**Kick-off: cone adaptor for the pipette controller**

Our motorised pipette controller needs a cone adaptor: the replaceable socket in its nose that grips a serological pipette and joins it airtight to the filter. Laboratories wear these out and want them as spares. We need 30,000 a year for new controllers and spares, at no more than €4 each with tooling spread over three years.

**What it must fit**
- Nose cone: it takes a body that tapers from 17.5 mm across at an internal ledge to 15 mm at the open end, 48 mm away. Behind the ledge is a seat for 20 mm across and 4 mm deep. The cone already allows the clearance round these sizes. Screwing it on closes the seat against the filter's disc.
- Filter: a male luer slip to ISO 80369-7 on the axis, 3.925 to 3.99 mm at its tip, 6% taper, 7.5 mm long.
- Pipettes: glass, or polystyrene to ASTM E934, 1 to 50 mL, with tops of 4.5 to 9 mm. Keep the customary bore, 9.3 mm at the mouth and 4.3 mm at 22 mm deep.

**Targets**
- After a 15 N push, any of these pipettes withstands a 3 N pull.
- After a 20 N push, a full 50 mL pipette with a 7 to 9 mm top droops no more than 5° with the controller held at 45°.
- A half-full pipette loses no drop in 30 seconds.
- Both joints stay tight at 0.3 bar, suction or pressure.
- The adaptor must not slow the filling of 25 mL in 5 seconds.
- The filter goes on and comes off by hand with less than 20 N.
- It survives rinsing with water or 70% ethanol and steam at 121 °C for 20 minutes, and still seals. It drains fully and is fitted without tools.
- Mass is at most 15 g, because the controller is held all day.

The designer's answer:

**What pulls on the pipette**

The pump can push the pipette out. At 0.3 bar on a 9 mm top, the force is 0.03 N/mm² × 64 mm² = 1.9 N. A full 50 mL pipette, taken as 90 g, adds 0.9 N. Together they make 2.8 N, so the 3 N pull in the brief is a real load.

Droop is harder. With the centre of gravity taken as 150 mm below the mouth, the moment at 45° is 0.9 × 150 × 0.71 = 96 N·mm. A seat 14 mm deep turns that into a pair of side forces of at least 7 N. Wide, heavy pipettes therefore need depth. Thin ones need several places of grip.

**One bore for tops from 4.5 to 9 mm**

A single sealing lip would have to be about 4.1 mm to squeeze the thinnest top. A 9 mm top would then stretch it by 120%, which means a hard push and a short life. Separate bushes for wide and thin pipettes would each work well, but they need two tools and a change by the user, and the €4 limit speaks against a second tool. A smooth cone takes every size but seals in one band near the pipette's rim.

I choose a cone lined with ring ribs. Each pipette passes any ribs wider than itself and stretches the next few. These make separate seals, and friction on them holds the pipette. There is no moving part.

**Three slopes in the cone**

The customary bore fixes 9.3 mm at the mouth and 4.3 mm at 22 mm deep. A straight cone between them lets an 8 mm top reach its own diameter at 5.7 mm deep. I make the first 10 mm flatter, down to 7.7 mm, and the rest steeper. The included angles are 9° and 16°, and the 8 mm top now reaches its own diameter at 8.1 mm deep. That extra depth works against droop.

Behind 22 mm the steep slope cannot go on, because it would close the bore 15 mm further in. A slow taper of 2.6° included runs from there to 3.3 mm at 44 mm deep. Thin pipettes sit on several nearly equal ribs there, and the air passage stays open.

**Fifteen ribs that let the rim ride on**

The first rib is 6 mm deep, behind a smooth lead-in, and the rest follow every 2 mm to 34 mm deep. The crests are 8.4, 8.0, 7.7, 7.2, 6.6, 6.0, 5.5, 4.9 and 4.3 mm, then six more down to 3.8 mm. No step is larger than 0.6 mm, so the push rises gradually.

Each rib has a long ramp toward the mouth and a short back, 0.4 mm long, into a groove. The groove gives displaced rubber somewhere to go. It is cut 0.15 mm outside the cone, and crests and grooves are rounded to 0.5 mm. The finished drop behind a crest is only 0.07 to 0.12 mm, too shallow to catch a pipette's rim or hold much water.

An 8 mm top pushed 14 mm deep sits on the third to fifth ribs. A 4.8 mm top at 27 mm deep sits on the ninth to eleventh, with the eighth as a guide.

**A filter socket that is deliberately too small**

A socket cut to rigid female luer sizes would squeeze the spigot by 0.06 to 0.17 mm. Moulded rubber scatters by about 0.2 mm, so some pieces would leak. I keep the 6% taper but make the socket 3.8 mm at its mouth and 8 mm deep. Inside the rounded edge, the fully seated spigot is then 0.58 to 0.64 mm larger than the rubber, a stretch of 15 to 19%.

With a shear modulus of about 0.7 MPa, the contact pressure is roughly 2 × 0.7 × 0.15 = 0.2 MPa, against 0.03 MPa from the pump. The spigot's tip stops 0.5 mm short of the socket's inner end.

**Solid silicone to the wall of the nose cone**

The piece must be elastic, survive steam and ethanol, and stay cheap. A thermoplastic elastomer moulds faster but risks taking a set in steam while stretched. A fluoroelastomer costs far more than this duty justifies. I choose platinum-cured silicone of 50 Shore A, unpigmented. Its post-cure at 200 °C is well above the steam's 121 °C.

The nose cone fixes the outside. Before its edges are rounded, the wall is 2.9 mm at the mouth; it is 5.9 mm at 22 mm deep and about 8 mm at the flange. Coring the rear would shorten the cure, but it would leave pockets that hold water and weaken the support behind the ribs. The solid piece is about 9.9 cm³ × 1.15 g/cm³ = 11.4 g, so the mass limit allows it.

The 20 mm flange drops on the cone's ledge. Its back face passes the push of fitting into the filter's disc, and its shoulder takes the pull of removal.

**A mould that puts no seam on a seal**

At 30,000 a year I choose injection of liquid silicone into a hot steel mould with one cavity. Compression moulding of gum needs a cheaper tool but more handwork on every piece. The thick wall needs an estimated cure of nearly three minutes, which makes about 1,500 press hours a year plus handling. One cavity can carry that, and it saves the price of a second set of pins.

The tool parts square to the axis at the flange's widest line, so no seam crosses a rib or the sleeve. The sleeve tapers 1.5° a side and the flange has 1° of draft. The bore is narrowest 8 mm inside the back face. The socket pin and the ribbed pin meet there, and each draws toward its own wide end.

The sleeve plate draws back first, which leaves the rubber free to swell. The piece is then stripped off the ribbed pin. The worst rib stretches by 2 × 0.12 / 3.8, about 6%. The gate is on the flange, where the wall is thickest. Trimming, post-cure, washing and inspection follow.

**Fitting it to the controller**

The adaptor has no bought parts. The user slides it narrow end first into the nose cone until the flange seats, pushes the filter's spigot into the socket, and screws the cone on. A half-filled pipette then shows any drip.

**Check against the brief**

- Nose cone: met. Length is 52 mm, the flange is 20 mm across and 4 mm long, and the sleeve is 17.5 to 15 mm.
- Pipette range and customary bore: met in size, with the 9.3 mm taken on the cone before the mouth's edge is rounded. A 9 mm top finds a first rib 0.6 mm smaller, and a 4.5 mm top reaches ribs more than 0.4 mm smaller.
- 3 N hold after a 15 N push: to be tested. I estimate 5 to 11 N after a 13 N push.
- Droop: missed with a 7 mm top, at an estimated 5.7°. The estimates for 8 and 9 mm tops are 4.8° and 4.1°, to be tested. Before release the flatter part of the cone must run on past 10 mm, so that 7 mm tops seat on it too. The rest then gets steeper, which may cost thinner tops some of their hold, so all sizes are to be tested on it. The model doesn't have this change yet: its flatter part still ends at 10 mm.
- No drop in 30 seconds: to be tested.
- Tight at 0.3 bar: to be tested at both joints.
- Filling: met for the adaptor's share. 5 mL/s through 8.7 mm² is 0.6 m/s, which costs about 1 Pa.
- Filter force: to be tested. I estimate 16 N on and 15 N off.
- Water, ethanol and steam: the material suits them; sealing afterwards is to be tested.
- Fitting without tools: met.
- Draining: to be tested. The bore is open at both ends and has no blind pocket, but surface tension may hold a plug of water in the 3.3 mm passage, which then has to be shaken or blown out.
- Mass: met, 11.4 g.
- Volume: one cavity should do, subject to the real cure time.
- €4: not costed. One piece, one cavity and no insert serve it.

**Trade-offs I accept**

A flatter cone throughout would reduce the droop of 7 mm tops, but it would leave the customary bore. After a light push of 8 N, some tops between 5 and 8 mm may hold less than 3 N, so the instructions must ask for a firm push.

The flange's shoulder keeps only 0.45 mm of flat width between its roundings, about 26 mm². A removal pull of 12 N puts 0.46 MPa on it if the tapered sleeve carries none of the load. The thick rear wall costs press time.

design.py (build123d, millimetres) builds the pieces and their assembly, and ends with product, the parts list, where each made piece names the folder of its shop programs. Its other words: bodies: what moves as one, the first standing still; order: each copy with the way it comes from, and how far; part_of: the larger machine; yearly: how many are made in a year; spec: the ratings, loads, sizes and flows of such a product.

FILE: design.py
from itertools import pairwise
from math import asin, atan2, degrees, radians, tan

from build123d import *


# Sleeve and flange, which sit in the controller's nose cone
LENGTH = 52
NOSE_D = 15
NOSE_R = 0.8
ROOT_D = 17.5  # under the flange
ROOT_R = 0.3
FLANGE_D = 20
FLANGE_L = 4
FLANGE_DRAFT = 1
EDGE_R = 0.5
SLEEVE_L = LENGTH - FLANGE_L
BACK_D = FLANGE_D - 2 * FLANGE_L * tan(radians(FLANGE_DRAFT))

# Socket for the filter's male luer slip (ISO 80369-7): its taper, 0.6 under its size so that the rubber grips.
# It is no rigid female luer, whose 0.06 to 0.17 of squeeze would be lost in the 0.2 that moulded rubber scatters
LUER_TAPER = 0.06
LUER_L = 7.5
SOCKET_D = 3.8
SOCKET_L = 8
THROAT_D = SOCKET_D - LUER_TAPER * SOCKET_L
THROAT_Z = LENGTH - SOCKET_L

# The standard nose, 9.3 to 4.3 over 22, takes ASTM E934 serological pipettes, with tops of 4.5 to 9
MOUTH_D = 9.3
GAUGE_D = 4.3
GAUGE_Z = 22
KNEE_D = 7.7  # up to here the cone is flatter, so that wide, heavy pipettes seat deep
KNEE_Z = 10
# Depth and diameter; behind the nose a slow taper holds thin pipettes on several ribs
CONE = [(0, MOUTH_D), (KNEE_Z, KNEE_D), (GAUGE_Z, GAUGE_D), (THROAT_Z, THROAT_D)]

# Ring ribs with their crests on that cone: a long ramp toward the mouth, a short back into the groove
RIBS = 15
RIB_PITCH = 2
FIRST_RIB = 6  # end of the smooth lead-in
RIB_BACK = 0.4
RIB_R = 0.5
GROOVE_DEPTH = 0.15  # shallow, so that a pipette's rim rides on to the next rib
RIBS_Z = [FIRST_RIB + i * RIB_PITCH for i in range(RIBS)]


def on_cone(z, out=0):
    """Radius and depth of the cone at z, or of a point so much further out."""
    (z0, d0), (z1, d1) = next(pair for pair in pairwise(CONE) if z <= pair[1][0])
    return (d0 + (d1 - d0) * (z - z0) / (z1 - z0)) / 2 + out, z


def make_adaptor():
    """Axis along z, mouth on z = 0."""
    with BuildPart() as adaptor:
        # Tapered sleeve and flange
        with BuildSketch(Plane.XZ) as outside:
            Polygon((0, 0), (NOSE_D / 2, 0), (ROOT_D / 2, SLEEVE_L), (FLANGE_D / 2, SLEEVE_L),
                    (BACK_D / 2, LENGTH), (0, LENGTH), align=None)
            fillet(outside.vertices().sort_by(Axis.X)[-2:], EDGE_R)
            fillet(outside.vertices().sort_by_distance((ROOT_D / 2, SLEEVE_L))[0], ROOT_R)
            fillet(outside.vertices().sort_by_distance((NOSE_D / 2, 0))[0], NOSE_R)
        revolve(axis=Axis.Z)

        # Ribbed pipette cone, air passage and filter socket
        with BuildSketch(Plane.XZ) as bore:
            ribs = [point for z in RIBS_Z for point in (on_cone(z), on_cone(z + RIB_BACK, GROOVE_DEPTH))]
            run_out = RIBS_Z[-1] + RIB_PITCH
            Polygon((0, 0), on_cone(0), *ribs, on_cone(run_out), on_cone(THROAT_Z),
                    (SOCKET_D / 2, LENGTH), (0, LENGTH), align=None)
            fillet(bore.vertices().filter_by_position(Axis.Y, FIRST_RIB, run_out), RIB_R)
        revolve(axis=Axis.Z, mode=Mode.SUBTRACT)

        # Lead-ins at both ends
        ends = adaptor.faces().filter_by(Plane.XY).sort_by(Axis.Z)
        fillet([end.inner_wires()[0].edge() for end in (ends.first, ends.last)], EDGE_R)
    return adaptor.part


def lying():
    nose = Vector(0, NOSE_D / 2 - NOSE_R, NOSE_R)
    span = Vector(0, FLANGE_D / 2 - EDGE_R, SLEEVE_L + EDGE_R) - nose
    tilt = degrees(atan2(span.Y, span.Z) + asin((EDGE_R - NOSE_R) / span.length))
    return Pos(Z=NOSE_R) * Rot(X=tilt - 90) * Pos(-nose)


def on_axis(z):
    return list((lying() * Pos(Z=z)).position)


def act(name, mate, z, curve):
    """A mate goes into or out of the bore at z; curve: travel against newtons."""
    # In service the hand holds the controller's nose cone, which carries the adaptor
    return {"act": name, "mate": mate, "hold": "Adaptor-1", "at": on_axis(z), "by": ["Adaptor-1"],
            "curve": curve, "source": "worked"}


if __name__ == "__main__":
    assembly = Compound(children=[
        lying() * make_adaptor(),  # Adaptor-1
    ])

product = {
    "name": "Silicone cone adaptor for a pipette controller",
    "yearly": 30000,  # estimated, for new controllers and spares
    "part_of": "pipette controller",
    "pieces": {"Adaptor": {"folder": "adaptor", "material": "silicone", "finish": "#e6e8da translucent silicone"}},
    "bodies": {"adaptor": ["Adaptor-1"]},
    "order": [{"put": ["Adaptor-1"]}],
    "spec": {
        "grams": 11.4,
        "mates": [["Adaptor-1", "nose"]],
        "wetted": ["Adaptor-1"],  # only by overfilling and cleaning
        "meets": ["water", "ethanol", "autoclave"],
        "range_c": [10, 121],
        "bar": 0.3,
        "flows": [{"of": "air", "bar": 0.3, "in": on_axis(LENGTH - 1), "out": on_axis(1), "bore": 2.5}],
        "acts": [
            # A wide pipette seats 14 deep, on the third to fifth rib
            act("push wide pipette in", "pipette top, 8.0 mm tube", 0, [[0, 0], [9, 0], [10.5, 3], [12.5, 13], [14, 20]]),
            act("pull wide pipette out", "pipette top, 8.0 mm tube", 0, [[0, 0], [1.5, 12], [2.5, 4], [5, 0], [14, 0]]),
            # A thin pipette seats 27 deep, on the ninth to eleventh rib; its travel counts from the first rib
            act("push thin pipette in", "pipette top, 4.8 mm tube", FIRST_RIB, [[0, 0], [15, 0], [16.5, 5], [18, 8], [21, 13]]),
            act("pull thin pipette out", "pipette top, 4.8 mm tube", FIRST_RIB, [[0, 0], [1, 11], [2.5, 8], [4, 4], [6, 0], [21, 0]]),
            act("pull filter off", "filter spigot, 4.2 mm tube", LENGTH, [[0, 0], [0.3, 15], [4, 5], [LUER_L, 0]]),
            {"act": "lift", "grip": "Adaptor-1", "at": on_axis(LENGTH / 2), "by": ["weight"],
             "curve": [[0, 0.11], [LENGTH, 0.11]], "source": "worked"},
            act("push filter on", "filter spigot, 4.2 mm tube", LENGTH, [[0, 0], [4, 7], [LUER_L, 16]]),
        ],
    },
}
